# Mobile base with a six-axis arm

**Who and why**
- Labs and small factories want one machine that carries tools or samples between benches and handles them there.
- Their aisles are narrow, so it must also move sideways and turn on the spot.

**Product**
- A four-wheel, battery-powered base with a six-axis arm, a small screen and a hand-held control.

**Volume and cost**
- 24 a year.
- Build cost at most EUR 25,000; patterns and tools at most EUR 8,000 in all.

**Driving**
- 1.5 m/s on level floors.
- Climbs and parks on a 15 degree ramp, arm folded.
- Crosses 15 mm thresholds.
- Four hours of mixed work per charge.

**Arm**
- Payload 5 kg.
- Reach at least 850 mm, from the shoulder axis to the last wrist axis, used on level floors.

**Size and mass**
- At most 1,300 mm long and 1,050 mm high with the arm folded.
- Passes a 1,000 mm opening with the wheels at any angle.
- At most 135 kg without payload.

**Safety**
- A stop button on the machine and one in the operator's hand; stops within 0.75 m from top speed on the level.
- Wheels and arm hold still without power, yet staff can free them when the drives are dead.
- Gaps that close between powered parts and the body leave 25 mm for a finger (ISO 13854).

**Must fit**
- Tools with an ISO 9409-1-50-4-M6 face.
- A 7-inch screen with VESA 75 holes.
- Standard 22 mm panel controls.

**Environment**
- Dry indoor floors, 5 to 35 °C.

The designer's answer:

**1. What the brief asks of wheels and joints**

I take all driving loads at 135 kg plus 5 kg.
- Ramp: 140 × 9.81 × sin 15° = 355 N, or 8.9 N m at each of four 200 mm wheels.
- Threshold: a 100 mm radius wheel carrying 343 N needs 0.62 × 343 = 213 N to mount 15 mm.
- Uneven floor: one wheel may carry half the weight, 687 N.
- Shoulder: the payload alone, centred 100 mm beyond the tool face and up to 1,086 mm out, gives 5 × 9.81 × 1.086 = 53 N m. With the arm's own mass I estimate 118 N m, to be tested.

**2. Moving sideways: four steered wheels**

Two driven wheels with castors cannot move sideways. Mecanum wheels can, but their small rollers meet a threshold badly. I steer and drive all four wheels.

- Each hub holds a direct-drive motor of 17.6 N m rated and 35 N m peak. Four give 17.6 × 4 / 0.1 = 704 N, twice the ramp's need. At 162 rpm the robot does 1.7 m/s.
- Each hub also has a 12 N m brake that closes without power. Four hold 480 N against the ramp's 355 N.
- A 100 W servo with a 32:1 head and a 20:60 gear pair steers each fork with 24 N m. Dragging a braked tyre takes about 0.8 × 343 × 0.04 = 11 N m.
- A slip ring and a hollow spindle carry the wheel's lead, so steering never winds it up.

**3. One fork for all four corners**

A leg on one side only leaves the tyre free and takes less width than a two-sided fork. The price is a cantilevered axle. With 687 N at 52 mm from the link, the 20 mm C45 axle with its 9 mm bore sees 36 N m / 753 mm³ = 47 MPa in bending. A side push of 343 N at the floor adds 34 N m and brings it to 93 MPa, against a yield of about 305 MPa for normalised C45. Fatigue at the shoulder and keyway, and the nut's preload in the 13.7 mm undercut, are still to be worked out.

Crown, leg and link serve either hand, so each is made 96 times a year from one drawing. The link swings 18 degrees on a 68 mm arm, which gives the wheel 21 mm of travel. The spring (14.8 N/mm) also has to carry the hub's torque. Its preload therefore keeps the unladen link on its rebound stop, and the wheel cannot drop into a hollow.

**4. A bolted frame without welding**

A welded frame would need a jig and machining after welding. I use two folded rails of 3.04 mm 5052 sheet on three 6061 cross members. Bars of 25.4 × 6.35 mm clamp the rails to them, so no screw head bears on the sheet there. Two beams carry a milled 16 mm plate, and its dowels set their spacing. The arm's load thus goes into bars, not into the deck.

Wheelbase is 870 mm and track 664 mm. Even with the wheels turned inward, the contact line lies 278 mm from the middle. About 101 kg of base then resists with 275 N m, more than the level arm's 118 N m.

**5. An arm from two joint sizes**

A complete bought arm would save work. Own joints let the base's 48 V supply, stop circuit and brake release reach every axis, and the costly insides are still bought. Six different joints would fit their loads better, but two sizes need fewer patterns and spares.

| Axis | Needs, N m (estimates) | Rated / peak, N m |
|---|---|---|
| J1 | acceleration only, on the level | 140 / 200 |
| J2 | 118 | 140 / 200 |
| J3 | 51 | 140 / 200 |
| J4 | 12, load 100 mm beyond the flange | 14 / 28 |
| J5 | 10, load 100 mm beyond the flange | 14 / 28 |
| J6 | 5, load 100 mm off its axis | 14 / 28 |

The large motor gives 2.06 × 101 × 0.7 = 146 N m, so the reducer's 140 N m average is the limit. The small one gives 0.2 × 101 × 0.7 = 14 N m. Crossed roller bearings in the reducers carry the links.

Links of 465 and 400 mm and a 102 mm wrist offset reach 967 mm. At 200 N m the upper tube's bored end (101.6 outside, 96 inside) sees about 10 MPa.

**6. Keeping fingers clear of shoulder and forks**

The shoulder's cap sweeps a radius of 217 mm. A straight near wall at 220 mm would leave 3 mm, so that body has a niche 245 mm from the axis, which leaves 28 mm. The far wall leans away by 9 degrees and leaves 30 mm. The arm controller passes at 27 mm.

Laid across the near body, the pendant would come within 153 mm of J1's axis, in the shoulder's way. It therefore rests lengthwise at the body's outer edge, 287 mm from that axis and 70 mm outside the sweep. An outline painted on the body is to mark its place; the model doesn't show it yet.

A fork's tail sweeps a radius of 142 mm. A skirt as long as its body would end 149 mm from the steering axis and leave 7 mm. Below the rails the skirts' ends are therefore cut back by 25 mm: √(140² + 95²) = 169 mm, which leaves 27 mm.

**7. Stopping, and moving a dead robot**

Either stop button opens a two-channel relay. It drops both drive contactors, the drivers' torque and the wheel brakes' supply. A separate 24 V battery, a selector and a hold-to-run button free the four wheels or one joint. The arm must be propped first.

**8. Making 24 a year**

The tooling limit rules out dies and injection moulds.
- **Sand casting, A356:** six joint housings and one elbow, from five designs; only fits, end faces and holes are machined.
- **Laser and brake, 5052 and DC01:** rails, bodies, skirts, trays and covers. Bends need reliefs, and cut edges are broken before coating.
- **Sawing and drilling, 6061 bar:** cross members, beams, clamp bars, screen post.
- **Milling, 6061:** arm plate, gear case, crown, leg, link; flat forms with open pockets.
- **Turning:** arm base, tool flange, hub, joint cases, C45 shafts, ABS caps.
- **Hobbing, 42CrMo4:** steering gear and pinion.
- **Powder printing, PA12:** pendant case and cable retainers.
- **Bought:** motors, reducers, brakes, bearings, dampers, tyres, battery, drivers, computer, screen and controls.

**9. Cables**

- The 36 V battery feeds an isolator, fuses and contactors, then the drivers in the side bodies.
- The arm's 48 V and bus cores run from board to board through hollow joints. They enter under the arm foot by a channel in its plate.
- Wheel leads pass slip ring, spindle and hollow axle. A straight plug lets the axle's nut slide over the lead.

**10. Assembly and service**

1. Screw the rails to the cross members; add beams, deck and arm plate.
2. Fit drivers, deck units, battery tray, front tray, computer and screen.
3. Build each corner, slide it in from the rail's end, fix it with four M6 screws and add its cover.
4. Build each joint as a cartridge in its housing, then join the arm from the base outward.
5. Slide in the battery; add side bodies and skirts.
6. Set the steering zeros; test stops, reset and brake release.

A corner comes off as a unit. The battery charges in place, but taking it out means removing the near skirt, eight screws, and four more under the pack.

**11. Check against the brief**

- Sideways travel and turning on the spot: met, every fork steers 180 degrees either way.
- Speed: met, 1.7 m/s against 1.5 m/s.
- Ramp: met, 704 N drive and 480 N brakes against 355 N.
- Threshold: drive force suffices, as two wheels at once need 426 N of the 704 N; ride to be tested, as the wheels have no droop when unladen.
- Four hours: to be tested. 36 V × 30 Ah = 1,080 Wh allows 270 W on average.
- Payload 5 kg: met on estimated torques; J4 has the least margin, 12 of 14 N m. To be confirmed by test.
- Reach: met, 967 mm against 850 mm.
- Length: met, 1,183 mm of 1,300 mm over charge socket and turned forks. Height: met, 946 mm of 1,050 mm.
- Opening: met, 894 mm of 1,000 mm at the worst steering angle.
- Mass: I budgeted 105 kg. The pieces add up to about 120 kg, over my budget but under 135 kg; to be weighed.
- Stop buttons: met, one on the far body and one on the pendant.
- Stop: not shown yet. 480 / 140 = 3.4 m/s² gives 0.42 m from 1.7 m/s; 0.15 s of brake and lost-radio delay adds 0.26 m, 0.68 m in all against 0.75 m. The safety relay's release time and the brakes' torque tolerance must still go into that sum; if they use up the 0.07 m, top speed must come down. Then to be confirmed by test.
- Holding and release without drive power: met. The wheels hold as on the ramp; the arm's brakes hold 2 × 101 = 202 N m against 118 N m, and 0.3 × 101 = 30 N m against 12 N m. The 24 V battery frees both.
- Finger gaps: met at the shoulder, 27 mm or more, and between the forks' tails and the skirts' ends, 27 mm. **Missed** under the steering plate: the turning crown leaves 23.5 mm and its leg screws' heads 17.5 mm. A guard round the crown or more height must cure that before release. Hands must still stay away while it steers.
- Arm against body: **missed**. Shoulder, elbow and wrist can reach the frame within their ranges, and only the controller's ordinary limits prevent it. Before release, safety-rated limits must keep the arm 25 mm off the body and the resting pendant, with its measured stopping travel allowed for. Still to be worked out are each joint's bounds and an angle reading that one fault can't falsify, as one board reads both encoder rings of a joint. The model doesn't have these limits yet.
- Tool face, screen and panel holes: met, with four M6 on a 50 mm circle, 75 × 75 mm and 22.4 mm (22.6 mm in the pendant).
- Environment: the open front tray suits dry rooms only, as asked; 5 to 35 °C is to be tested.
- Cost: not costed. Before release, parts and work must be priced against EUR 25,000, patterns and tools against EUR 8,000. Sand patterns, turned caps, shared fork pieces and two joint sizes serve it.

design.py (build123d, millimetres) builds the pieces and their assembly, and ends with product, the parts list, where each made piece names the folder of its shop programs. Part 1 of 5:

FILE: design.py
"""Four steered hub-motor wheels under a frame that carries a six-axis arm."""

import functools
import math
from collections import namedtuple
from types import SimpleNamespace as Sizes

from build123d import *


# ---- Stock and fits
FRAME_SHEET, FRAME_BEND = 3.04, 4
PANEL_SHEET, PANEL_BEND = 1.9, 2
COVER_SHEET, COVER_BEND = 1.52, 1.6
BAR_W, BAR_H = 38.1, 25.4
SLIP, WIDE_SLIP = 0.04, 0.1  # off a pilot; off a spigot that meets a casting
GRIP, BEARING_GRIP, SEAT_GRIP = 0.04, 0.01, 0.02  # of a press fit; of a bearing's shaft or a thin bearing's housing; of a stout bearing's housing
BEARING_SLIP = 0.01  # off a shaft that stands still under its load (g6)
STRETCH = 0.98  # a rubber ring's bore, as a share of what it grips
LEAD_IN = 0.5
EDGE_BREAK = 0.3  # of cut edges: small panels are tumbled; the flats of large ones and the sawn ends of bars are brushed
PITCH = {2: 0.4, 2.5: 0.45, 3: 0.5, 4: 0.7, 5: 0.8, 6: 1, 8: 1.25}
CLEAR = {2: 2.4, 2.5: 2.9, 3: 3.4, 4: 4.5, 5: 5.5, 6: 6.6, 8: 9}
BEARINGS = {6202: (15, 35, 11), 6005: (25, 47, 12), 7205: (25, 52, 15), 6800: (10, 19, 5), 6802: (15, 24, 5), 6803: (17, 26, 5), 6805: (25, 37, 7)}
CLINCH = {3: (4.2, 6.3, 1.5), 4: (5.4, 7.9, 2)}  # hole, body, height
PANEL_THREAD, PANEL_HOLE, GROMMET_HOLE, TRAY_HOLE = 22, 22.4, 28, 14

# ---- Frame
WHEELBASE, STEER_TRACK = 870, 610
RAIL_L, RAIL_IN, RAIL_OUT, RAIL_Z, RAIL_H = 1070, 190, 400, 277, 40
RAIL_FLOOR = RAIL_Z + FRAME_SHEET
RAIL_CORNER = 2  # of the ends that stand out
CROSS_X, CROSS_L, CROSS_SCREW_Y = (-265, 0, 265), 784, (250, 370)
CLAMP_BAR, CLAMP_BAR_Y = (25.4, 6.35), (225, CROSS_L / 2)
BEAM_Y, BEAM_X = 100, (-470, 320)
BEAM_TOP = RAIL_Z + BAR_H
DECK_X, DECK_W = (-420, 320), 372
DECK_TOP = BEAM_TOP + FRAME_SHEET
ARM_X, ARM_PLATE = 52, (164, 240, 16)
ARM_PLATE_TOP = DECK_TOP + ARM_PLATE[2]
BATTERY, BATTERY_AT, BATTERY_LIP = (180, 330, 95), (132.5, 0, 176), 20

# ---- Side bodies; the far one stands 40 higher
BODY_L, BODY_WALL_Y, NEAR_TOP, FAR_TOP = 640, 220, 460, 500
WALL_LEAN = {NEAR_TOP: 0, FAR_TOP: 9}  # the far wall leans away from the turning shoulder, and the near one has a niche, to leave a finger 25 or more (ISO 13854)
NICHE = Sizes(width=216, back=245, floor=388, flange=22, screw_z=(402, 444))
SKIRT_HEM, SKIRT_CREASE, SKIRT_LEAN = 100, 322, {NEAR_TOP: 20, FAR_TOP: 15.5}
SKIRT_CUT = 25  # so far the skirts' ends stand back below the rails, to leave a finger 25 or more beside the forks' tails
SKIRT_SCREW_X, SKIRT_RAIL_X, BODY_FOOT_X = (-299, -137, -99, 99, 137, 299), (-302, 302), (-200, -60, 60, 200)
SKIRT_WINDOW, SKIRT_WINDOW_AT = (94, 64), (19, 156)
METER, METER_AT = (136, 68), (222, 66)
SOCKET_AT, CLEAT_AT = (10, 232), (24, 111)
ISOLATOR_AT, FAR_STOP_AT, MAIN_LEAD_AT, WALL_GROMMET = (-178, -248), (-135, -315), (-262, -290), (285, 345)
STOP_LEAD_AT, CONTROLS_X, CONTROLS_UP = (56, -283), (-240, 240, 190), 110  # reset, brake release and its selector stand on the far skirt's slope
ISOLATOR, ISOLATOR_STUD = (70, 44, 34), 20  # under the top
WHEEL_DRIVER, WHEEL_DRIVER_AT = (166, 127, 42.5), (-130, -297)
STEER_DRIVER, STEER_DRIVER_AT = (159, 94, 38), (130, -297)
BRAKE_RELAY, BRAKE_RELAY_AT = (60, 28, 34), (100, -370)
PENDANT, PENDANT_AT, PENDANT_WALL, PENDANT_FOOT = (62, 240, 42), (-80, -318), 3, 3  # it lies along the near body, outside the shoulder's sweep
STICK_Y, PENDANT_STOP_Y, KEYPAD_Y, ANTENNA_AT = -66, -14, 52, (17, 104)
INLET_M, INLET_AT = 12, (70, 14)
CELL, CELL_Y, RADIO, RADIO_Y = (50, 34, 10), 15, (34, 44, 14), 58

# ---- Tray, monitor and deck equipment
TRAY_X, TRAY_W, TRAY_H = (-590, -424), 256, 50
TRAY_FLOOR = BEAM_TOP + PANEL_SHEET
COMPUTER, COMPUTER_X = (106, 216, 74), -511
SHELF_X, SHELF_Z = (-564, -424), TRAY_FLOOR + COMPUTER[2]
CONVERTER_12, CONVERTER_12_AT = (56, 180, 45), (-453, -8)
STAND_X, STAND_W, STAND_TOP = (-418, -346), 220, 440
CONVERTER_48, ARM_CONTROLLER, ARM_CONTROLLER_X = (64, 170, 90), (130, 160, 88), -235
BASE_BOARD, BASE_BOARD_Y, RECEIVER, RECEIVER_Y, BOARD_POST = (64, 96), 50, (56, 90, 30), -58, 8
POWER_X, SAFETY_RELAY, SAFETY_RELAY_AT = 195, (45, 100, 60), (296, 0)
CONVERTER_24, CONVERTER_24_AT, RELEASE_BATTERY, RELEASE_BATTERY_AT = (90, 58, 32), (-112, -47), (90, 58, 42), (-112, 47)
FUSE_AT, BRANCH_AT, CONTACTORS_AT = (POWER_X, -140), (POWER_X, 150), [(POWER_X, -45), (POWER_X, 45)]
MONITOR, MONITOR_AT, MONITOR_PLATE = (204, 132, 16), (-477, 0, 555), (212, 140, 4.76)
POST_AT, POST_D, POST_TOP, CLAMP_Z = (-446, BEAM_Y), 15.875, 512, (460, 516)

# ---- Steering unit: the axis is z, x points to the middle of the robot
STEER_PLATE_X, STEER_PLATE_W, STEER_PLATE_T = (-98, 116), 168, 9.53
SPINDLE_HOUSING_D, GEAR_ROOM_D, PINION_ROOM_D, LOWER_BEARING_Z, UPPER_BEARING_Z = 64, 96, 68, 256, 281
MODULE, GEAR_TEETH, PINION_TEETH, BACKLASH, GEAR_Z = 1.5, 60, 20, 0.06, (300, 312)
PINION_X = MODULE * (GEAR_TEETH + PINION_TEETH) / 2
GEAR_BORE, MOTOR_SHAFT_D, SPINDLE_BORE, SPINDLE_TOP, INDEX_R = 22, 14, 12, 324, 33
CASE_CEILING, CASE_TOP, CASE_REAR = 325, 334, 100
COVER_W, COVER_SIDE = 110, [(-75, 315), (-75, 368), (30, 453), (112, 453)]
CASE_HALF, CASE_NOSE = COVER_W / 2 - COVER_SHEET, COVER_SIDE[0][0] + COVER_SHEET
OUTER_CHEEK_SCREWS, INNER_CHEEK_SCREWS = [(-42, 330), (16, 330), (88, 330), (4, 320), (40, 320)], [(-42, 330), (88, 330)]
HATCH = (116, 72, 7.94)

# ---- Fork: y points inboard
CROWN_Z, CROWN_T, CROWN_X, CROWN_Y = 228, 16, (-72, 72), (-44, 58)
LEG_Y, LEG_T, LINK_Y, LINK_T, LINK_H = 16, 16, 40, 30, 40
PIVOT_X, STOP_R, BUMP = -68, 32, 18  # unladen, the preloaded link rests on its rebound stop
PIVOT_D, BUSH_D, STOP_D, BUFFER_D, AXLE_SEAT_D = 20, 23, 12, 17, 20
SHOCK = Sizes(x=32, rise=7, lean=4, length=110, eye=15, bore=10, width=12, body=20, body_z=(14, 60), rod=8, rod_end=48, ring_z=(16, 21), spigot=22, spigot_h=3)
SPRING = Sizes(wire=3.8, outer=30, coils=10, free=88, fitted=76)  # 14.8 N/mm, for the weight and the hub's torque; ends closed and ground

# ---- Hub motor: z points outboard from the middle of the tyre
WHEEL_R, TYRE_W, WHEEL_OFFSET, TREAD_H, SIPES = 100, 56, 27, 20, 40
RIM_D, RIM_BORE, RIM_Z, DRUM_D, HUB_CIRCLE = 170, 154, (-23, 25), 106, 162
AIR_GAP_R, STACK_Z, COIL_Z, MAGNET_Z, SLOTS, MAGNETS = (71, 71.5), (-12, 16), (-15.5, 19.5), (-13.5, 16), 27, 30  # 17.6 N m is a shear of 20 kPa in the gap
STATOR_BORE, CARRIER_BORE, CARRIER_Z, AXLE_BORE, AXLE_END = 100, 22, (2, 20), 9, -106
HUB_BRAKE = Sizes(d=90, bore=36, z=(10, 26), circle=76, armature=88, armature_t=3.7, armature_circle=64)
HALL_R, HALL_ARC, HALL_SPACER = (32, 76), 84, (5, 4)

# ---- Arm
UPPER_ARM, FOREARM, JOINT_GAP, RATIO = 465, 400, 1, 100
POSE = (-8, 27, -164, 56, -103, -5)
BASE_H, FOOT_D, FOOT_CIRCLE, TOOL_L = 85, 149, 132, 50
UPPER_TUBE = Sizes(d=101.6, wall=3.175, bore=96, lap=22, room=83, band=32)
FORE_TUBE = Sizes(d=76.2, wall=3.175, bore=70.5, lap=18, room=57.5, band=22)
TUBE_M = 3  # the tubes are bonded on their spigots with epoxy; the screws clock and secure them
UPPER_NECK, FORE_NECK, ELBOW_NECK, ELBOW_LAP, ELBOW_END = 73, 52, 86, 44, 88
ELBOW_PIVOT = (64, 52)  # the elbow's sections fan round this point: angle, nearest, farthest, half width, wall
ELBOW_ROWS = [(0, 10, 118, 54, 8), (15, 10, 122, 54, 6), (30, 10, 132, 54, 5), (45, 11, 134, 52, 5), (60, 11, 123, 48, 5), (75, 12, 104, 43, 5), (90, 12, 92, 40, 6)]
BAND_T, BOARD_T, CORE_STOCK = 3, 1.6, 2
# Joints: z runs from the output end of the housing to its cap, the neck points along x
LARGE = Sizes(
    barrel=116, length=126, room=106, neck_at=66, neck=108, neck_end=75, socket=96, socket_depth=14, blend=4, ring=92, ring_end=51, lip_at=114,
    socket_screws=(0, 30, 60, 90, 120, 150, 210, 240, 270, 300, 330), dowel_angle=180, dowel=(6, 12),
    reducer=110, reducer_z=(11, 33), reducer_pilot=88, reducer_circle=102, reducer_count=12, reducer_m=4, reducer_screw=35, output=85, spline=63, output_circle=77, output_screw=16, web=8, rim=85,
    case=90, seat_depth=37, case_end=76, shield_pilot=3, nose=44, stator=76, stator_bore=46, stack=(40, 66), turns=6, bearing=6805, bearing_z=(22, 69.5), case_seal=(32, 4), nose_seal=(28, 4),
    wave_bore=22, rotor_bore=28, shaft_bore=18, brake_bore=24, brake_flats=22, brake=70, brake_z=(79, 94), brake_circle=62, brake_m=3, brake_screw=20, notch=9,
    post_circle=83, post_m=3, post_af=5.5, board=88, board_z=101, encoder=34.5, encoder_bore=21, pole=1.5, read_gap=0.6, tube=15.875, tube_wall=1.6, tube_bearing=6802, tube_end=116, retainer_screw=20,
    cap_bore=96, cap_circle=105, cap_m=3, cap_screw=10, cap_h=8, core=2.7, motor_core=2.4, plug_r=27, tube_lead=268, brake_lead=152)
SMALL = Sizes(
    barrel=82, length=94, room=72, neck_at=45, neck=78, neck_end=56, socket=68, socket_depth=12, blend=3, ring=57, ring_end=36, lip_at=83,
    socket_screws=(30, 90, 150, 210, 270, 330), dowel_angle=0, dowel=(4, 10),
    reducer=70, reducer_z=(7, 22.5), reducer_pilot=48, reducer_circle=64, reducer_count=8, reducer_m=3, reducer_screw=25, output=50, spline=37, output_circle=44, output_screw=12, web=6, rim=51,
    case=55, seat_depth=26, case_end=47, shield_pilot=2, nose=31, stator=43, stator_bore=27, stack=(28, 41), turns=4, bearing=6803, bearing_z=(17, 45), case_seal=(23, 3), nose_seal=(21, 3),
    wave_bore=15, rotor_bore=18.5, shaft_bore=12, brake_bore=16, brake_flats=14.6, brake=42, brake_z=(52.5, 62.5), brake_circle=35, brake_m=2.5, brake_screw=16, notch=6,
    post_circle=49, post_m=2.5, post_af=4.5, board=60, board_z=70, encoder=30, encoder_bore=14, pole=1.28, read_gap=0.4, tube=11.112, tube_wall=1.5, tube_bearing=6800, tube_end=85, retainer_screw=20,
    cap_bore=66, cap_circle=74, cap_m=2.5, cap_screw=8, cap_h=6, core=1.6, motor_core=1.4, plug_r=19.6, tube_lead=254, brake_lead=208)

UP, DOWN = (0, 0, 1), (0, 0, -1)
ON_FLOOR = (Align.CENTER, Align.CENTER, Align.MIN)

# ==== Features that many pieces share

Bore = namedtuple("Bore", "at along d depth through thread thread_depth sink ream pitch", defaults=(True, 0, 0, 0, False, 0))


def clear(at, along, m, depth, sunk=False):
    """A clearance hole for a screw of size m."""
    return Bore(Vector(at), Vector(along), CLEAR[m], depth, sink=round(2.24 * m + 0.4, 1) if sunk else 0)


def plain(at, along, d, depth, **more):
    return Bore(Vector(at), Vector(along), d, depth, **more)


def tapped(at, along, m, length, through=False, pitch=None):
    """A tapped hole; a blind one is drilled two pitches deeper."""
    pitch = pitch or PITCH[m]
    return Bore(Vector(at), Vector(along), round(m - pitch + 0.01, 1 if m > 3 else 2) - (0.01 if m <= 3 else 0), length + (0 if through else 2 * pitch), through, m, length, pitch=pitch)


def reamed(at, along, d, depth, through=True):
    return plain(at, along, d, depth, through=through, ream=True)


def clinched(at, along, m, t):
    """The hole of a clinch nut, whose body stands on the face at `at`."""
    return plain(at, along, CLINCH[m][0], t)


def circle(d, count, z=0, start=0):
    return [Vector(d / 2, 0, z).rotate(Axis.Z, start + 360 * k / count) for k in range(count)]


def grid(a, b, z=0, about=(0, 0)):
    return [Vector(about[0] + i * a / 2, about[1] + k * b / 2, z) for i in (-1, 1) for k in (-1, 1)]


def radial(d, place, angles=range(30, 360, 60)):
    """Points round a cylinder on the z axis of place, each with the way to the axis."""
    points = [(place * Rot(0, 0, angle) * Pos(d / 2, 0)).position for angle in angles]
    return [(p, (place.position - p).normalized()) for p in points]


def outline(points, radius=0, plane=Plane.XY):
    """A face through the points; a third number rounds that corner."""
    face = Face(Wire.make_polygon([Vector(p[0], p[1]) for p in points]))
    for p in points:
        if r := p[2] if len(p) > 2 else radius:
            face = face.fillet_2d(r, [face.vertices().sort_by_distance((p[0], p[1], 0))[0]])
    return plane * face


def section(*points, edge=LEAD_IN):
    """Half the section of a round piece from (diameter, z) points; square outer corners get a lead-in."""
    ps = [Vector(d / 2, z) for d, z in points]
    turn = math.copysign(1, sum(a.cross(b).Z for a, b in zip(ps, ps[1:] + ps[:1])))
    out = []
    for a, p, b in zip(ps[-1:] + ps, ps, ps[1:] + ps[:1]):
        c = min(edge, (a - p).length / 2.5, (b - p).length / 2.5)
        square = abs((p - a).dot(b - p)) < 1e-6 and (p - a).cross(b - p).Z * turn > 0
        out += [p + (a - p).normalized() * c, p + (b - p).normalized() * c] if square and p.X and c >= 0.15 else [p]
    return outline([(p.X, p.Y) for p in out], plane=Plane.XZ)


def steps(z, *runs):
    """The points of a stepped diameter that starts at z; each run is (diameter, the z where it ends)."""
    return [p for (d, end), start in zip(runs, [z] + [r[1] for r in runs]) for p in ((d, start), (d, end))]


def turn(outside, inside=None, edge=LEAD_IN):
    """Revolves what lies between two lines of (diameter, z) points."""
    revolve(section(*outside, *(inside or [(0, outside[0][1]), (0, outside[-1][1])])[::-1], edge=edge), Axis.Z)


def drill(holes):
    """Cuts the holes, with their threads at the major diameter, drill points and countersinks."""
    tools = []
    for h in holes:
        wall = [(h.sink + 1, -0.5), (h.thread or h.d, (h.sink - (h.thread or h.d)) / 2)] if h.sink else [(h.thread or h.d, 0)]
        if h.through:
            wall += [(h.thread or h.d, h.depth), (0, h.depth)]
        else:
            wall += [(h.thread, h.thread_depth), (h.d, h.thread_depth)] if h.thread else []
            wall += [(h.d, h.depth), (0, h.depth + 0.3 * h.d)]
        tools.append(Plane(h.at, z_dir=h.along) * Solid.revolve(section((0, wall[0][1]), *wall, edge=0), 360, Axis.Z))
    add(tools, mode=Mode.SUBTRACT)


def folded(points, t, r, plane):
    """The section of a bent sheet whose middle runs through the points; r is the inside radius."""
    ps = [Vector(p) for p in points]
    ways = [(b - a).normalized() for a, b in zip(ps, ps[1:])]
    sides = []
    for side in (1, -1):
        left = [Vector(-w.Y, w.X) * side * t / 2 for w in ways]
        corners = [(p + (a + b) / (1 + u.dot(v)), r if u.cross(v).Z * side > 0 else r + t) for p, a, b, u, v in zip(ps[1:], left, left[1:], ways, ways[1:])]
        sides += [(p.X, p.Y, radius) for p, radius in [(ps[0] + left[0], 0), *corners, (ps[-1] + left[-1], 0)]][::side]
    return outline(sides, plane=plane)


def break_edges(panel, t, size):
    """Breaks the cut edges of a panel t thick on both its faces; a size of 0 leaves them as the laser does."""
    if size:
        normals = {}
        for face in panel.faces():
            for edge in face.edges():
                normals.setdefault(edge, []).append(face.normal_at(edge @ 0.5))
        chamfer([edge for edge, (a, b) in normals.items() if a.get_angle(b) > 45 and abs(edge.length - t) > 0.01], size)


def block(x, y, z, mode=Mode.ADD):
    """A box between the limits given for each axis."""
    add(Solid.make_box(x[1] - x[0], y[1] - y[0], z[1] - z[0], Plane((x[0], y[0], z[0]))), mode=mode)


def rounded(l, w, r, plane=Plane.XY):
    return outline([(-l / 2, -w / 2), (l / 2, -w / 2), (l / 2, w / 2), (-l / 2, w / 2)], r, plane)


def disc(d, plane=Plane.XY):
    return Face(Wire.make_circle(d / 2, plane))


def slot(length, w, plane):
    with BuildSketch() as sketch:
        SlotOverall(length, w)
    return plane * sketch.sketch.face()


def level(z, x=0, y=0):
    return Plane((x, y, z))


def ring(d, bore, z0, z1, edge=0.3):
    with BuildPart() as part:
        turn(steps(z0, (d, z1)), steps(z0, (bore, z1)) if bore else None, edge)
    return part.part


def teeth(count, plane):
    """The outline of an involute gear of 20 degrees, a tooth on x."""
    pitch, angle = MODULE * count / 2, math.radians(20)
    base, tip, root = pitch * math.cos(angle), pitch + MODULE, pitch - 1.25 * MODULE
    involute = lambda a: math.tan(a) - a
    half = lambda r: (math.pi * MODULE / 2 - BACKLASH) / (2 * pitch) + involute(angle) - involute(math.acos(min(base / r, 1)))
    start, edges = max(base, root), []
    for k in range(count):
        at = lambda r, side: Vector(r, 0).rotate(Axis.Z, 360 * k / count + side * math.degrees(half(r)))
        for side in (-1, 1):
            edges.append(Edge.make_three_point_arc(*(at(r, side) for r in (start, (start + tip) / 2, tip))))
            edges += [Edge.make_line(at(root, side), at(start, side))] if root < start else []
        edges += [Edge.make_line(at(tip, -1), at(tip, 1)), Edge.make_line(at(root, 1), at(root, -1).rotate(Axis.Z, 360 / count))]
    return plane * Face(Wire(edges))


# ==== Standard parts


def screw(m, length, head, key, top):
    with BuildPart() as part:
        turn([(0.8 * m, -length), (m, 0.1 * m - length), *head], edge=0)
        with BuildSketch(level(top)):
            RegularPolygon(key / 2, 6, major_radius=False)
        extrude(amount=-0.4 * m, mode=Mode.SUBTRACT)
    return part.part


@functools.cache
def make_cap_screw(m, length):
    """ISO 4762"""
    d, key = {2: (3.8, 1.5), 2.5: (4.5, 2), 3: (5.5, 2.5), 4: (7, 3), 5: (8.5, 4), 6: (10, 5), 8: (13, 6), 10: (16, 8)}[m]
    return screw(m, length, [(m, 0), (d, 0), (d, 0.9 * m), (0.9 * d, m)], key, m)


@functools.cache
def make_button_screw(m, length):
    """ISO 7380"""
    d, key = {3: (5.7, 2), 4: (7.6, 2.5), 5: (9.5, 3), 6: (10.5, 4)}[m]
    return screw(m, length, [(m, 0), (d, 0), (d, 0.08 * m), (0.9 * d, 0.22 * m), (0.45 * d, 0.55 * m)], key, 0.55 * m)


@functools.cache
def make_sunk_screw(m, length):
    """ISO 10642"""
    return screw(m, length, [(m, -0.62 * m), (2.24 * m, 0)], {2.5: 1.5, 3: 2, 4: 2.5, 5: 3, 6: 4}[m], 0)


@functools.cache
def make_set_screw(m, length):
    """ISO 4026"""
    return screw(m, length, [(m, 0)], m / 2, 0)


@functools.cache
def make_nut(m, across, height):
    with BuildPart() as part:
        with BuildSketch():
            RegularPolygon(across / 2, 6, major_radius=False)
            Circle(m / 2, mode=Mode.SUBTRACT)
        extrude(amount=height)
    return part.part


def make_nylon_nut(m):
    """ISO 7040, nylon insert"""
    across, height, top = {6: (10, 5.2, 7), 8: (13, 6.8, 9.2), 16: (24, 14.8, 19.6)}[m]
    with BuildPart() as part:
        add(make_nut(m, across, height))
        turn([(0.94 * across, height), (0.8 * across, top)], steps(height, (m, top)), 0)
    return part.part


def make_tapping_screw():
    """2.9 x 9.5"""
    with BuildPart() as part:
        turn([(0.6, -9.5), (2.9, -7.2), (2.9, 0), (5.5, 0), (5.5, 1.4), (3.6, 2.4)], edge=0)
    return part.part


@functools.cache
def make_clinch_nut(m):
    hole, body, height = CLINCH[m]
    with BuildPart() as part:
        turn(steps(-0.9, (hole, 0), (body, height)), steps(-0.9, (m, height)), 0)
    return part.part


@functools.cache
def make_dowel(d, length):
    """ISO 2338"""
    with BuildPart() as part:
        turn(steps(0, (d, length)), edge=0.1 * d)
    return part.part


def make_lip_seal(shaft, outside, width):
    """Its back is z = 0, and its lip points up."""
    middle = (shaft + outside) / 2
    with BuildPart() as part:
        revolve(section((outside, 0), (outside, width), (outside - 1.6, width), (outside - 1.6, 1), (middle - 0.6, 1), (shaft + 1.6, width - 0.5), (shaft, width - 1), (shaft + 1.2, 0), edge=0), Axis.Z)
    return part.part


@functools.cache
def make_inner_ring(number):
    bore, outside, width = BEARINGS[number]
    return ring(bore + 0.32 * (outside - bore), bore, 0, width)


@functools.cache
def make_outer_ring(number):
    bore, outside, width = BEARINGS[number]
    return ring(outside, bore + 0.32 * (outside - bore) + 0.6, 0, width)


@functools.cache
def make_key(width, length):
    """DIN 6885 A; it lies along z and stands out along x from the floor of its keyway."""
    with BuildPart() as part:
        extrude(slot(length, width, Plane((0, 0, 0), x_dir=UP, z_dir=(1, 0, 0))), width)
    return part.part


def keyway(floor, z, width, length):
    extrude(slot(length, width, Plane((floor, 0, z), x_dir=UP, z_dir=(1, 0, 0))), width, mode=Mode.SUBTRACT)


@functools.cache
def make_standoff(m, across, length, stud):
    with BuildPart() as part:
        with BuildSketch():
            RegularPolygon(across / 2, 6, major_radius=False)
        extrude(amount=length)
        turn(steps(-stud, (m, 0)), edge=0)
        extrude(disc(m, level(length)), -min(8, length - 1), mode=Mode.SUBTRACT)
    return part.part


def make_grommet(hole, wall=PANEL_SHEET):
    """For a hole in a wall that lies from z = 0 down."""
    lip = round(hole / 7, 1)
    with BuildPart() as part:
        turn(steps(-wall - 2, (hole + lip, -wall), (hole, 0), (hole + lip, 2)), steps(-wall - 2, (hole - 4, 2)), 0.6)
    return part.part


# ==== Frame. Pieces of the sides are drawn for the near side, where they lie in the robot.

CORNER_X, CORNER_Y = WHEELBASE / 2, STEER_TRACK / 2
STEER_PLATE_SCREWS = [(x, y) for x in (-62, 102) for y in (-72, 72)]
BRAKE_RELAY_FEET = [Vector(x, 0) for x in (-18, 18)]


def feet(size, at, z, inset=14):
    """Where four screws go up into a box of that size."""
    return grid(size[0] - 2 * inset, size[1] - 2 * inset, z, at)


def rail_holes():
    skirt_z = RAIL_Z + 21
    return dict(
        cross=[clear((x, -y, RAIL_FLOOR), DOWN, 6, FRAME_SHEET) for x in CROSS_X for y in CROSS_SCREW_Y],
        corner=[clear((end * (CORNER_X - x), y - CORNER_Y, RAIL_FLOOR), DOWN, 6, FRAME_SHEET) for end in (-1, 1) for x, y in STEER_PLATE_SCREWS],
        drivers=[clear(p, UP, 4, FRAME_SHEET) for size, at in ((WHEEL_DRIVER, WHEEL_DRIVER_AT), (STEER_DRIVER, STEER_DRIVER_AT)) for p in feet(size, at, RAIL_Z)]
        + [clear(p + (*BRAKE_RELAY_AT, RAIL_Z), UP, 4, FRAME_SHEET) for p in BRAKE_RELAY_FEET],
        spare=[plain((end * x, -RAIL_OUT, skirt_z), (0, 1, 0), 5.5, FRAME_SHEET) for end in (-1, 1) for x in (330, 516)],
        nuts=[clinched((x, 13 - BODY_WALL_Y, RAIL_Z), UP, 4, FRAME_SHEET) for x in BODY_FOOT_X]
        + [clinched((x, FRAME_SHEET - RAIL_OUT, skirt_z), (0, -1, 0), 4, FRAME_SHEET) for x in SKIRT_RAIL_X])


def make_rail(edge=EDGE_BREAK):
    t, top, notch = FRAME_SHEET / 2, RAIL_Z + RAIL_H, CORNER_X - CASE_REAR - 3
    with BuildPart() as part:
        extrude(folded([(t - RAIL_OUT, top), (t - RAIL_OUT, RAIL_Z + t), (-RAIL_IN - t, RAIL_Z + t), (-RAIL_IN - t, top)], FRAME_SHEET, FRAME_BEND, Plane.YZ), RAIL_L / 2, both=True)
        for end in (-1, 1):
            extrude(rounded(RAIL_L - 2 * notch + 40, COVER_W + 2, 5, level(RAIL_Z, end * (RAIL_L / 2 + 20), -CORNER_Y)), FRAME_SHEET, mode=Mode.SUBTRACT)
            extrude(rounded(80, 40, 2, level(RAIL_Z, end * RAIL_L / 2, 10 - RAIL_IN)), RAIL_H, mode=Mode.SUBTRACT)
        corners = part.edges().filter_by(lambda e: math.isclose(e.length, FRAME_SHEET))
        fillet([e for e in corners if math.isclose(abs(e.center().X), RAIL_L / 2) or math.isclose(e.center().Z, top)], RAIL_CORNER)
        break_edges(part, FRAME_SHEET, edge)
        drill(sum(rail_holes().values(), []))
    return part.part


def clamp_bar_holes():
    return [clear((0, -y, CLAMP_BAR[1]), DOWN, 6, CLAMP_BAR[1]) for y in CROSS_SCREW_Y]


def make_clamp_bar():
    """Holds the rail's web down on a cross member over most of its width"""
    with BuildPart() as part:
        block((-CLAMP_BAR[0] / 2, CLAMP_BAR[0] / 2), (-CLAMP_BAR_Y[1], -CLAMP_BAR_Y[0]), (0, CLAMP_BAR[1]))
        drill(clamp_bar_holes())
    return part.part


def cross_member_holes():
    return [tapped((0, side * y, BAR_H), DOWN, m, BAR_H, True) for side in (-1, 1) for y, m in ((BEAM_Y, 8), *((y, 6) for y in CROSS_SCREW_Y))] + [
        tapped((0, side * 140, 0), UP, 6, BAR_H, True) for side in (-1, 1)]


def make_cross_member():
    with BuildPart() as part:
        Box(BAR_W, CROSS_L, BAR_H, align=ON_FLOOR)
        chamfer(part.faces().filter_by(Axis.Y).edges(), EDGE_BREAK)
        drill(cross_member_holes())
    return part.part


DECK_SCREW_X, ARM_PLATE_X = -325, (CROSS_X[1], 2 * ARM_X - CROSS_X[1])
PLATE_DOWEL, FOOT_DOWEL = (8, 32), (8, 20)


def beam_holes():
    return [clear((x, 0, BAR_H), DOWN, 8, BAR_H) for x in CROSS_X] + [
        tapped((x, 0, BAR_H), DOWN, m, BAR_H, True) for x, m in ((ARM_PLATE_X[1], 8), (DECK_SCREW_X, 5))] + [
        clear((POST_AT[0], 0, 0), UP, 6, BAR_H), reamed((ARM_X, 0, BAR_H), DOWN, PLATE_DOWEL[0], BAR_H)]


def make_beam():
    with BuildPart() as part:
        block(BEAM_X, (-BAR_W / 2, BAR_W / 2), (0, BAR_H))
        chamfer(part.faces().filter_by(Axis.X).edges(), EDGE_BREAK)
        drill(beam_holes())
    return part.part


STAND_MID = sum(STAND_X) / 2
STAND_FEET = grid(44, STAND_W + 30, 0, (STAND_MID, 0))
CONTACTOR_FEET, FUSE_FEET, RELAY_FEET = ([Vector(k * x, k * y) for k in (-1, 1)] for x, y in ((34, 0), (30, 0), (0, 36)))
POWER_FEET = [p + (*at, BEAM_TOP) for places, points in ((CONTACTORS_AT, CONTACTOR_FEET), ((FUSE_AT, BRANCH_AT, CONVERTER_24_AT, RELEASE_BATTERY_AT), FUSE_FEET), ((SAFETY_RELAY_AT,), RELAY_FEET))
              for at in places for p in points]


def deck_holes():
    sides = (-BEAM_Y, BEAM_Y)
    return dict(
        cross=[clear((x, y, DECK_TOP), DOWN, 8, FRAME_SHEET) for x in (CROSS_X[0], CROSS_X[2]) for y in sides],
        front=[clear((DECK_SCREW_X, y, DECK_TOP), DOWN, 5, FRAME_SHEET) for y in sides],
        units=[clear(p, UP, 4, FRAME_SHEET) for p in grid(40, 120, BEAM_TOP, (ARM_CONTROLLER_X + 25, 0)) + grid(40, 120, BEAM_TOP, (STAND_MID, 0)) + POWER_FEET],
        plate=[clear((x, y, DECK_TOP), DOWN, 8, FRAME_SHEET) for x in (*ARM_PLATE_X, ARM_X) for y in sides],
        nuts=[clinched(p + (0, 0, BEAM_TOP), UP, 4, FRAME_SHEET) for p in STAND_FEET])


def make_deck(edge=EDGE_BREAK):
    with BuildPart() as part:
        extrude(rounded(DECK_X[1] - DECK_X[0], DECK_W, 6, level(BEAM_TOP, sum(DECK_X) / 2)), FRAME_SHEET)
        break_edges(part, FRAME_SHEET, edge)
        drill(sum(deck_holes().values(), []))
    return part.part


def arm_plate_holes():
    t = ARM_PLATE[2]
    return [clear((x - ARM_X, y, t), DOWN, 8, t) for x in ARM_PLATE_X for y in (-BEAM_Y, BEAM_Y)] + [tapped(p, DOWN, 8, t, True) for p in circle(FOOT_CIRCLE, 4, t, 45)] + [
        reamed((0, y, t), DOWN, PLATE_DOWEL[0], t) for y in (-BEAM_Y, BEAM_Y)] + [reamed((FOOT_CIRCLE / 2, 0, t), DOWN, FOOT_DOWEL[0], t)]


ARM_PILOT, ARM_LEAD_WAY = 60, 14


def make_arm_plate():
    with BuildPart() as part:
        extrude(rounded(*ARM_PLATE[:2], 10), ARM_PLATE[2])
        extrude(disc(ARM_PILOT), ARM_PLATE[2], mode=Mode.SUBTRACT)
        block((-ARM_PLATE[0] / 2, 0), (-ARM_LEAD_WAY / 2, ARM_LEAD_WAY / 2), (0, 8), Mode.SUBTRACT)
        drill(arm_plate_holes())
    return part.part


def battery_tray_holes():
    return dict(hang=[clear((x, y, RAIL_Z - BAR_H - PANEL_SHEET), UP, 6, PANEL_SHEET) for x in CROSS_X[1:] for y in (-140, 140)],
                pack=[clear(p, UP, 6, PANEL_SHEET) for p in feet(BATTERY, BATTERY_AT, BATTERY_AT[2] - PANEL_SHEET, 25)])


def make_battery_tray(edge=EDGE_BREAK):
    """The pack slides in from the near side; against the lip its inserts stand over the screw holes."""
    t, half, end, relief = PANEL_SHEET / 2, BATTERY[0] / 2 + 4, BATTERY[1] / 2, PANEL_SHEET + PANEL_BEND + 1
    top, floor, mid = RAIL_Z - BAR_H - t, BATTERY_AT[2] - t, BATTERY_AT[0]
    hat = [(CROSS_X[1] - 14, top), (mid - half, top), (mid - half, floor), (mid + half, floor), (mid + half, top), (CROSS_X[2] + 14, top)]
    with BuildPart() as part:
        extrude(folded(hat, PANEL_SHEET, PANEL_BEND, Plane.XZ.offset(end)), BATTERY[1] - relief, dir=(0, 1, 0))
        extrude(folded([(end - 20, floor), (end + t, floor), (end + t, floor + BATTERY_LIP)], PANEL_SHEET, PANEL_BEND, Plane.YZ.offset(mid)), half - relief, both=True)
        break_edges(part, PANEL_SHEET, edge)
        drill(sum(battery_tray_holes().values(), []))
    return part.part


# ==== Side bodies


def slope(top, inward=0):
    """The outer face of a skirt's slope, or a plane so far inside it: x along the robot, y up from the crease, z outward."""
    lean = math.radians(SKIRT_LEAN[top])
    middle = Plane((0, -RAIL_OUT - PANEL_SHEET / 2, SKIRT_CREASE), x_dir=(1, 0, 0), z_dir=(0, -math.cos(lean), math.sin(lean)))
    return middle.offset(PANEL_SHEET / 2 - inward)


def slope_length(top):
    return (top - SKIRT_CREASE) / math.cos(math.radians(SKIRT_LEAN[top]))


def on_slope(top, inward, x, up):
    return slope(top, inward).from_local_coords((x, up))


def wall_normal(top):
    """Out of the face of a side body's wall that looks at the arm."""
    return Vector(0, 1, 0).rotate(Axis.X, WALL_LEAN[top])


def in_wall(top, x, z):
    """A point in the middle of that wall's thickness."""
    t = PANEL_SHEET / 2
    return Vector(x, -BODY_WALL_Y - t - (z - RAIL_FLOOR - t) * math.tan(math.radians(WALL_LEAN[top])), z)


def side_view(point):
    return point.Y, point.Z


def slope_screws(top, inward, upper):
    return [(on_slope(top, inward, x, slope_length(top) - 28 if upper else 20), -slope(top).z_dir) for x in SKIRT_SCREW_X]


NICHE_SCREWS = [(ARM_X + side * (NICHE.width / 2 + 15), z) for side in (-1, 1) for z in NICHE.screw_z]


def side_body_holes(top):
    near, normal = top == NEAR_TOP, wall_normal(top)
    return dict(
        foot=[clear((x, 13 - BODY_WALL_Y, RAIL_FLOOR + PANEL_SHEET), DOWN, 4, PANEL_SHEET) for x in BODY_FOOT_X],
        nuts=[clinched(at, -way, 4, PANEL_SHEET) for at, way in slope_screws(top, 2 * PANEL_SHEET, True)],
        grommets=[plain(in_wall(top, end * WALL_GROMMET[0], WALL_GROMMET[1]) + normal * PANEL_SHEET / 2, -normal, GROMMET_HOLE, PANEL_SHEET) for end in (-1, 1)]
        + [plain((*MAIN_LEAD_AT, top), DOWN, GROMMET_HOLE, PANEL_SHEET)] * near,
        stop_lead=[plain((*STOP_LEAD_AT, top), DOWN, TRAY_HOLE, PANEL_SHEET)] * near,
        niche=[clear((x, -BODY_WALL_Y, z), -normal, 4, PANEL_SHEET) for x, z in NICHE_SCREWS] * near,
        switch=[plain((*(ISOLATOR_AT if near else FAR_STOP_AT), top), DOWN, PANEL_HOLE, PANEL_SHEET)])


def side_body(top, edge):
    t = PANEL_SHEET / 2
    flange = slope(top, 3 * t)
    corner = (top - t - flange.origin.Z) / flange.y_dir.Z
    line = [(22 - BODY_WALL_Y, RAIL_FLOOR + t), *(side_view(in_wall(top, 0, z)) for z in (RAIL_FLOOR + t, top - t)), *(side_view(on_slope(top, 3 * t, 0, up)) for up in (corner, slope_length(top) - 40))]
    with BuildPart() as part:
        extrude(folded(line, PANEL_SHEET, PANEL_BEND, Plane.YZ), BODY_L / 2, both=True)
        if top == NEAR_TOP:
            for way, reach in (((0, -1, 0), top - NICHE.floor), (DOWN, NICHE.back - BODY_WALL_Y)):
                extrude(rounded(NICHE.width, 2 * reach, 4, Plane((ARM_X, -BODY_WALL_Y, top), x_dir=(1, 0, 0), z_dir=way)), 2 * (PANEL_SHEET + PANEL_BEND), mode=Mode.SUBTRACT)
        break_edges(part, PANEL_SHEET, edge)
        drill(sum(side_body_holes(top).values(), []))
    return part.part


def make_near_body(edge=EDGE_BREAK):
    return side_body(NEAR_TOP, edge)


def make_far_body(edge=EDGE_BREAK):
    return side_body(FAR_TOP, edge)


def niche_holes():
    return [clinched((x, -BODY_WALL_Y - 2 * PANEL_SHEET, z), (0, 1, 0), 4, PANEL_SHEET) for x, z in NICHE_SCREWS]


def make_wall_niche():
    """Closes the near body behind the cut-out that the shoulder swings past"""
    t, relief = PANEL_SHEET / 2, PANEL_SHEET + PANEL_BEND + 1
    half, front, back = NICHE.width / 2 + t, -BODY_WALL_Y - 3 * t, -NICHE.back - t
    hat = [(-half - NICHE.flange, front), (-half, front), (-half, back), (half, back), (half, front), (half + NICHE.flange, front)]
    with BuildPart() as part:
        extrude(folded(hat, PANEL_SHEET, PANEL_BEND, level(NICHE.floor + relief, ARM_X)), NEAR_TOP - NICHE.floor - 2 * relief, dir=UP)
        extrude(folded([(back, NICHE.floor + 20), (back, NICHE.floor - t), (front, NICHE.floor - t)], PANEL_SHEET, PANEL_BEND, Plane.YZ.offset(ARM_X)), half - relief, both=True)
        drill(niche_holes())
    return part.part


SKIRT_FACE = -RAIL_OUT - PANEL_SHEET


def skirt_holes(top):
    near, inward = top == NEAR_TOP, (0, 1, 0)
    return dict(
        upper=[clear(at, way, 4, PANEL_SHEET) for at, way in slope_screws(top, 0, True)],
        lower=[clear(at, way, 4, PANEL_SHEET) for at, way in slope_screws(top, 0, False)],
        rail=[clear((x, SKIRT_FACE, RAIL_Z + 21), inward, 4, PANEL_SHEET) for x in SKIRT_RAIL_X],
        cleat=[clear((CLEAT_AT[0] + x, SKIRT_FACE, CLEAT_AT[1]), inward, 4, PANEL_SHEET) for x in (-21, 21)] * near,
        meter=[clear(on_slope(top, PANEL_SHEET, METER_AT[0] + x, METER_AT[1]), slope(top).z_dir, 3, PANEL_SHEET) for x in (-62, 62)] * near,
        socket=[plain((SOCKET_AT[0], SKIRT_FACE, SOCKET_AT[1]), inward, PANEL_HOLE, PANEL_SHEET)] * near,
        controls=[plain(on_slope(top, 0, x, CONTROLS_UP), -slope(top).z_dir, PANEL_HOLE, PANEL_SHEET) for x in CONTROLS_X] * (not near))


def skirt(top, edge):
    t = PANEL_SHEET / 2
    with BuildPart() as part:
        extrude(folded([(-RAIL_OUT - t, SKIRT_HEM), (-RAIL_OUT - t, SKIRT_CREASE), side_view(on_slope(top, t, 0, slope_length(top) - 3))], PANEL_SHEET, PANEL_BEND, Plane.YZ), BODY_L / 2, both=True)
        face = lambda x, z: Plane((x, -RAIL_OUT, z), x_dir=(1, 0, 0), z_dir=(0, -1, 0))
        for end in (-1, 1):
            extrude(rounded(2 * SKIRT_CUT, 2 * (RAIL_Z - SKIRT_HEM), 5, face(end * BODY_L / 2, SKIRT_HEM)), PANEL_SHEET, mode=Mode.SUBTRACT)
        if top == NEAR_TOP:
            extrude(rounded(*SKIRT_WINDOW, 3, face(*SKIRT_WINDOW_AT)), PANEL_SHEET, mode=Mode.SUBTRACT)
            extrude(slot(24, 8, face(99, 230)), PANEL_SHEET, mode=Mode.SUBTRACT)
            extrude(rounded(METER[0] - 24, METER[1] - 10, 1, slope(top).shift_origin(on_slope(top, 0, *METER_AT))), -PANEL_SHEET, mode=Mode.SUBTRACT)
        break_edges(part, PANEL_SHEET, edge)
        drill(sum(skirt_holes(top).values(), []))
    return part.part


def make_near_skirt(edge=EDGE_BREAK):
    return skirt(NEAR_TOP, edge)


def make_far_skirt(edge=EDGE_BREAK):
    return skirt(FAR_TOP, edge)


def stiffener_holes():
    return [clinched((x, 0, -FRAME_SHEET), UP, 4, FRAME_SHEET) for x in SKIRT_SCREW_X]


def make_skirt_stiffener(edge=EDGE_BREAK):
    """An angle behind the skirt's lower row of screws"""
    t = FRAME_SHEET / 2
    with BuildPart() as part:
        extrude(folded([(-9, -t), (14, -t), (14, -22)], FRAME_SHEET, FRAME_BEND, Plane.YZ), BODY_L / 2 - 10, both=True)
        break_edges(part, FRAME_SHEET, edge)
        drill(stiffener_holes())
    return part.part


PENDANT_BOSSES = grid(PENDANT[0] - 16, PENDANT[1] - 60)
PENDANT_FEET = grid(PENDANT[0] - 18, 86, 0, (0, -25))


def inlet_holes():
    return [plain((-PENDANT[0] / 2, *INLET_AT), (1, 0, 0), INLET_M + 0.4, PENDANT_WALL)]


def make_pendant_case():
    w, l, h = PENDANT
    with BuildPart() as part:
        extrude(rounded(w, l, 9, level(PANEL_SHEET)), h - PANEL_SHEET)
        fillet(part.edges().group_by(Axis.Z)[-1], 3)
        extrude(rounded(w - 2 * PENDANT_WALL, l - 2 * PENDANT_WALL, 6), h - PENDANT_WALL, mode=Mode.SUBTRACT)
        for p in PENDANT_BOSSES:
            extrude(rounded(11, 10, 2, level(PANEL_SHEET, p.X, p.Y)), h - PENDANT_WALL - PANEL_SHEET)
        drill([plain(p + (0, 0, PANEL_SHEET), UP, 2.3, 12) for p in PENDANT_BOSSES])
        drill([plain((0, y, h), DOWN, PANEL_HOLE + 0.2, PENDANT_WALL) for y in (STICK_Y, PENDANT_STOP_Y)] + [plain((*ANTENNA_AT, h), DOWN, 6.5, PENDANT_WALL), plain((0, KEYPAD_Y, h), DOWN, 12, PENDANT_WALL)])
        drill(inlet_holes() + [plain((0, -l / 2, h / 2), (0, 1, 0), 20, 1)])
    return part.part


def pendant_base_holes():
    return [clear(p, UP, 3, PANEL_SHEET) for p in PENDANT_BOSSES]


def make_pendant_base():
    with BuildPart() as part:
        extrude(rounded(*PENDANT[:2], 9), PANEL_SHEET)
        drill(pendant_base_holes())
    return part.part


def make_pendant_foot():
    with BuildPart() as part:
        turn([(8.4, -PENDANT_FOOT), (10, 0)], edge=0)
    return part.part


# ==== Tray and monitor

CHARGE_SOCKET_Z, TRAY_LEAD_AT = 332, (-574, -66)
COMPUTER_FEET = grid(70, 120, 0, (COMPUTER_X, 0))
CONVERTER_12_FEET = [Vector(-440, CONVERTER_12_AT[1] + y) for y in (-70, 70)]


def tray_holes():
    return dict(
        rear=[clear((POST_AT[0], y, TRAY_FLOOR), DOWN, 6, PANEL_SHEET) for y in (-BEAM_Y, BEAM_Y)],
        computer=[clear(p + (0, 0, BEAM_TOP), UP, 4, PANEL_SHEET) for p in COMPUTER_FEET],
        leads=[plain((TRAY_X[0], 0, CHARGE_SOCKET_Z), (1, 0, 0), PANEL_HOLE, PANEL_SHEET), plain((*TRAY_LEAD_AT, TRAY_FLOOR), DOWN, TRAY_HOLE, PANEL_SHEET)])


def make_tray():
    t, top = PANEL_SHEET / 2, BEAM_TOP + TRAY_H
    side, relief = TRAY_W / 2 - t, PANEL_SHEET + PANEL_BEND + 1
    with BuildPart() as part:
        extrude(folded([(-side, top), (-side, BEAM_TOP + t), (side, BEAM_TOP + t), (side, top)], PANEL_SHEET, PANEL_BEND, Plane.YZ.offset(TRAY_X[0] + relief)), TRAY_X[1] - TRAY_X[0] - relief, dir=(1, 0, 0))
        extrude(folded([(TRAY_X[0] + t, top), (TRAY_X[0] + t, BEAM_TOP + t), (TRAY_X[0] + 20, BEAM_TOP + t)], PANEL_SHEET, PANEL_BEND, Plane.XZ), TRAY_W / 2 - relief, both=True)
        drill(sum(tray_holes().values(), []))
    return part.part


def shelf_holes():
    top = SHELF_Z + PANEL_SHEET
    return dict(computer=[clear(p + (0, 0, top), DOWN, 4, PANEL_SHEET) for p in grid(44, 180, 0, (COMPUTER_X - 10, 0))],
                converter=[clear(p + (0, 0, SHELF_Z), UP, 4, PANEL_SHEET) for p in CONVERTER_12_FEET],
                post=[plain((*POST_AT, top), DOWN, POST_D + 0.6, PANEL_SHEET)])


def make_shelf():
    with BuildPart() as part:
        extrude(rounded(SHELF_X[1] - SHELF_X[0], COMPUTER[1] + 12, 4, level(SHELF_Z, sum(SHELF_X) / 2)), PANEL_SHEET)
        drill(sum(shelf_holes().values(), []))
    return part.part


BASE_BOARD_SCREWS = grid(BASE_BOARD[0] - 10, BASE_BOARD[1] - 10)
BASE_BOARD_SOCKETS = [(22, 30), (22, -30), (22, 0), (-22, -30), (-22, 0), (-22, 30), (-6, 38)]  # supply, near CAN, far CAN, receiver, computer, pendant, stop status
RECEIVER_FEET = [Vector(STAND_MID, RECEIVER_Y + y) for y in (-30, 30)]

def stand_holes():
    return dict(feet=[clear(p + (0, 0, DECK_TOP + PANEL_SHEET), DOWN, 4, PANEL_SHEET) for p in STAND_FEET],
                receiver=[clear(p + (0, 0, STAND_TOP - PANEL_SHEET), UP, 4, PANEL_SHEET) for p in RECEIVER_FEET],
                board=[plain(p + (STAND_MID, BASE_BOARD_Y, STAND_TOP - PANEL_SHEET), UP, 4.2, PANEL_SHEET) for p in BASE_BOARD_SCREWS])


def make_stand():
    t = PANEL_SHEET / 2
    half = [(STAND_W / 2 - t, STAND_TOP - t), (STAND_W / 2 - t, DECK_TOP + t), (STAND_W / 2 + 24, DECK_TOP + t)]
    with BuildPart() as part:
        extrude(folded([(-y, z) for y, z in half[::-1]] + half, PANEL_SHEET, PANEL_BEND, Plane.YZ.offset(STAND_MID)), (STAND_X[1] - STAND_X[0]) / 2, both=True)
        drill(sum(stand_holes().values(), []))
    return part.part


def make_base_board():
    with BuildPart() as part:
        extrude(rounded(*BASE_BOARD, 2), BOARD_T)
        drill([plain(p, UP, 3.2, BOARD_T) for p in BASE_BOARD_SCREWS])
    return part.part


CLAMP_SCREWS = [(POST_AT[1] - 14, z) for z in (494, 508)]


def monitor_plate_holes():
    """Drawn as seen from the front, z toward the monitor. VESA 75."""
    t = MONITOR_PLATE[2]
    return dict(vesa=[clear(p, UP, 4, t) for p in grid(75, 75, -t)], clamp=[clear((-y, z - MONITOR_AT[2], 0), DOWN, 4, t, True) for y, z in CLAMP_SCREWS])


def make_monitor_plate():
    with BuildPart() as part:
        extrude(rounded(*MONITOR_PLATE[:2], 4), -MONITOR_PLATE[2])
        drill(sum(monitor_plate_holes().values(), []))
    return part.part


CLAMP_FRONT = MONITOR_AT[0] + MONITOR_PLATE[2] - POST_AT[0]
CLAMP_PLAN = [(CLAMP_FRONT, -22), (15, -22), (15, 15), (CLAMP_FRONT, 15)]


def clamp_holes():
    """About the post's axis."""
    return dict(post=[plain((0, 0, CLAMP_Z[1]), DOWN, 16, CLAMP_Z[1] - CLAMP_Z[0])],
                plate=[tapped((CLAMP_FRONT, y - POST_AT[1], z), (1, 0, 0), 4, 10) for y, z in CLAMP_SCREWS],
                set=[tapped((15, 0, z), (-1, 0, 0), 6, 9, True) for z in (CLAMP_Z[0] + 12, CLAMP_Z[1] - 16)])


def make_monitor_clamp():
    with BuildPart() as part:
        extrude(outline(CLAMP_PLAN, 5, level(CLAMP_Z[0])), CLAMP_Z[1] - CLAMP_Z[0])
        drill(sum(clamp_holes().values(), []))
    return part.part


def post_holes():
    return [tapped((0, 0, 0), UP, 6, 16)]


def make_monitor_post():
    with BuildPart() as part:
        Cylinder(POST_D / 2, POST_TOP - TRAY_FLOOR, align=ON_FLOOR)
        drill(post_holes())
    return part.part


# ==== Bought electrical units: each stands on z = 0, with its tapped feet and its sockets


def foot_threads(points, about=(0, 0), m=4, z=0, way=UP):
    return [tapped((p.X - about[0], p.Y - about[1], z), way, m, 9) for p in points]


UNIT_THREADS = {
    "Battery": foot_threads(feet(BATTERY, (0, 0), 0, 25), m=6),
    "Wheel driver": foot_threads(feet(WHEEL_DRIVER, (0, 0), 0)),
    "Steering driver": foot_threads(feet(STEER_DRIVER, (0, 0), 0)),
    "Computer": foot_threads(COMPUTER_FEET, (COMPUTER_X, 0)) + foot_threads([h.at for h in shelf_holes()["computer"]], (COMPUTER_X, 0), z=COMPUTER[2], way=DOWN),
    "Converter 12 V": foot_threads(CONVERTER_12_FEET, CONVERTER_12_AT),
    "Converter 48 V": foot_threads(grid(40, 120)),
    "Converter 24 V": foot_threads(FUSE_FEET),
    "Release battery": foot_threads(FUSE_FEET),
    "Brake relay": foot_threads(BRAKE_RELAY_FEET),
    "Arm controller": foot_threads(grid(40, 120, 0, (25, 0))),
    "Receiver": foot_threads(RECEIVER_FEET, (STAND_MID, RECEIVER_Y)),
    "Contactor": foot_threads(CONTACTOR_FEET),
    "Fuse holder": foot_threads(FUSE_FEET),
    "Branch fuse block": foot_threads(FUSE_FEET),
    "Safety relay": foot_threads(RELAY_FEET),
    "Monitor": foot_threads(grid(75, 75)),
    "Meter": [tapped((x, 0, 0), UP, 3, 4.5) for x in (-62, 62)],
    "Cable cleat": [tapped((x, 0, 0), UP, 4, 6) for x in (-21, 21)],
}
SOCKET = 6  # how far a socket stands out of its unit
FUSE_STUD, BRANCH_ROW, CONTACTOR_STUD = 28, 20, 13


def unit(name, size, sockets=(), fins=0):
    """A case with rounded corners; sockets are (x, y, z, width, height) on its sides."""
    l, w, h = size
    with BuildPart() as part:
        extrude(rounded(l, w, 3), h)
        for k in range(fins):
            y = (k - (fins - 1) / 2) * (w - 20) / (fins - 1)
            block((-l / 2, l / 2), (y - 2, y + 2), (h - 6, h), Mode.SUBTRACT)
        for x, y, z, wide, high in sockets:
            with Locations((x, y, z)):
                Box(*((2 * SOCKET, wide) if abs(x) == l / 2 else (wide, 2 * SOCKET)), high)
        drill(UNIT_THREADS[name])
    return part.part


def make_battery():
    end = BATTERY[1] / 2
    with BuildPart() as part:
        add(unit("Battery", BATTERY, [(0, -end, 45, 40, 20), (62, end, 45, 40, 20)]))
        chamfer(part.faces().sort_by(Axis.Z)[0].outer_wire().edges(), 2)
        extrude(folded([(-50, 1 - end), (-50, -end - 30), (50, -end - 30), (50, 1 - end)], 6, 5, level(68)), 14, dir=UP)
    return part.part


def driver(name, size):
    return unit(name, size, [(end * size[0] / 2, 0, 20, size[1] - 24, 16) for end in (-1, 1)], 7)


def make_wheel_driver():
    return driver("Wheel driver", WHEEL_DRIVER)


def make_steering_driver():
    return driver("Steering driver", STEER_DRIVER)


def make_computer():
    return unit("Computer", COMPUTER, [(x, -COMPUTER[1] / 2, 58, 18, 10) for x in (-30, -5, 20)] + [(10, COMPUTER[1] / 2, 58, 18, 10)])


def make_converter_12():
    return unit("Converter 12 V", CONVERTER_12, [(CONVERTER_12[0] / 2, 30, 26, 50, 14), (0, -CONVERTER_12[1] / 2, 26, 30, 14)])


def make_converter_48():
    return unit("Converter 48 V", CONVERTER_48, [(CONVERTER_48[0] / 2, 0, 50, 110, 16)], 9)


def make_converter_24():
    return unit("Converter 24 V", CONVERTER_24, [(CONVERTER_24[0] / 2, 0, 20, 48, 14)], 5)


def make_release_battery():
    return unit("Release battery", RELEASE_BATTERY, [(RELEASE_BATTERY[0] / 2, 0, 20, 48, 14)])


def make_brake_relay():
    """Its terminals are on top."""
    return unit("Brake relay", BRAKE_RELAY)


def make_arm_controller():
    return unit("Arm controller", ARM_CONTROLLER, [(end * ARM_CONTROLLER[0] / 2, 0, 50, 110, 18) for end in (-1, 1)])


def make_receiver():
    return unit("Receiver", RECEIVER, [(0, end * RECEIVER[1] / 2, 18, 30, 10) for end in (-1, 1)] + [(RECEIVER[0] / 2, 0, 12, 20, 10)])


def make_safety_relay():
    return unit("Safety relay", SAFETY_RELAY, [(0, end * SAFETY_RELAY[1] / 2, 36, 38, 32) for end in (-1, 1)])


def make_fuse_holder():
    with BuildPart() as part:
        add(unit("Fuse holder", (80, 32, 30)))
        with Locations((-FUSE_STUD, 0, 30), (FUSE_STUD, 0, 30)):
            Cylinder(5, 18, align=ON_FLOOR)
    return part.part


def make_branch_fuse_block():
    with BuildPart() as part:
        add(unit("Branch fuse block", (80, 64, 30)))
        with Locations(*grid(2 * FUSE_STUD, 2 * BRANCH_ROW, 30)):
            Cylinder(5, 18, align=ON_FLOOR)
    return part.part


def make_contactor():
    with BuildPart() as part:
        extrude(slot(84, 20, Plane.XY), 12)
        turn(steps(0, (54, 58)), edge=2)
        with Locations((-CONTACTOR_STUD, 0, 58), (CONTACTOR_STUD, 0, 58)):
            Cylinder(5, 14, align=ON_FLOOR)
        drill(UNIT_THREADS["Contactor"])
    return part.part


def make_monitor():
    w, h, t = MONITOR
    with BuildPart() as part:
        extrude(rounded(w, h, 4), t)
        extrude(rounded(w - 54, h - 34, 1, level(t)), -1.5, mode=Mode.SUBTRACT)
        for p in grid(108, h - 17, t):
            extrude(slot(14, 6, level(t, p.X, p.Y)), -1.5, mode=Mode.SUBTRACT)
        drill(UNIT_THREADS["Monitor"])
    return part.part


def make_screen():
    with BuildPart() as part:
        extrude(rounded(MONITOR[0] - 54.4, MONITOR[1] - 34.4, 1, level(MONITOR[2] - 1.5)), 1)
    return part.part


def make_meter():
    with BuildPart() as part:
        extrude(rounded(*METER, 2), 7)
        extrude(rounded(METER[0] - 25, METER[1] - 11, 1), -28)
        extrude(rounded(70, 24, 1, level(7, -24, 16)), -1.5, mode=Mode.SUBTRACT)
        extrude(rounded(70, 10, 1, level(7, -24, -4)), -0.8, mode=Mode.SUBTRACT)
        for x in (-52, -33, -14, 5):
            extrude(rounded(13, 11, 2, level(7, x, -21)), 1.5)
        for y in (-14, 14):
            extrude(disc(15, level(7, 42, y)), 3)
        drill(UNIT_THREADS["Meter"])
    return part.part


def make_readout():
    with BuildPart() as part:
        extrude(rounded(69.6, 23.6, 1, level(5.5, -24, 16)), 1.2)
    return part.part


def panel_part(*head):
    """A part for a 22 mm panel hole; the panel's face is z = 0."""
    with BuildPart() as part:
        turn([*steps(-30, (19, -14), (PANEL_THREAD, 0)), *head], edge=0)
    return part.part


def make_stop_switch():
    return panel_part((36, 0), (36, 5), (26, 8), (26, 11))


def make_stop_knob():
    with BuildPart() as part:
        turn([(38, 11), (40, 13), (40, 16), (32, 20), (16, 22)], edge=0)
    return part.part


def make_collared_switch():
    """The collar guards a button against being pressed by chance."""
    with BuildPart() as part:
        add(panel_part((29, 0), (29, 8), (27, 10)))
        extrude(disc(23, level(10)), -6, mode=Mode.SUBTRACT)
    return part.part


def make_button():
    return ring(22, 0, 4, 9, 1)


def make_selector_knob():
    with BuildPart() as part:
        turn(steps(4, (22, 12)))
        extrude(rounded(21, 6, 2, level(12)), 12)
    return part.part


def make_isolator():
    """It stands under the panel, whose face is z = 0, with its nut on top."""
    floor = -PANEL_SHEET - ISOLATOR[2]
    with BuildPart() as part:
        extrude(rounded(*ISOLATOR[:2], 8, level(floor)), ISOLATOR[2])
        turn(steps(-PANEL_SHEET, (PANEL_THREAD, 9), (10, 24)), edge=0)
        with Locations((-ISOLATOR_STUD, 0, floor - 18), (ISOLATOR_STUD, 0, floor - 18)):
            Cylinder(4, 18, align=ON_FLOOR)
    return part.part


def make_isolator_knob():
    with BuildPart() as part:
        turn([(22, 9), (22, 24), (28, 27), (28, 35), (24, 37)], [(10, 9), (10, 24), (0, 24), (0, 37)], 0)
    return part.part


def make_joystick():
    return panel_part((44, 0), (44, 10), (38, 13), (52, 19), (52, 23), (36, 31), (19, 38), (18, 60), (22, 63), (22, 68), (18, 70))


def make_charge_socket():
    with BuildPart() as part:
        turn(steps(-18, (PANEL_THREAD, 0), (20, 16)), edge=0)
        extrude(rounded(46, 28, 4), 4)
    return part.part
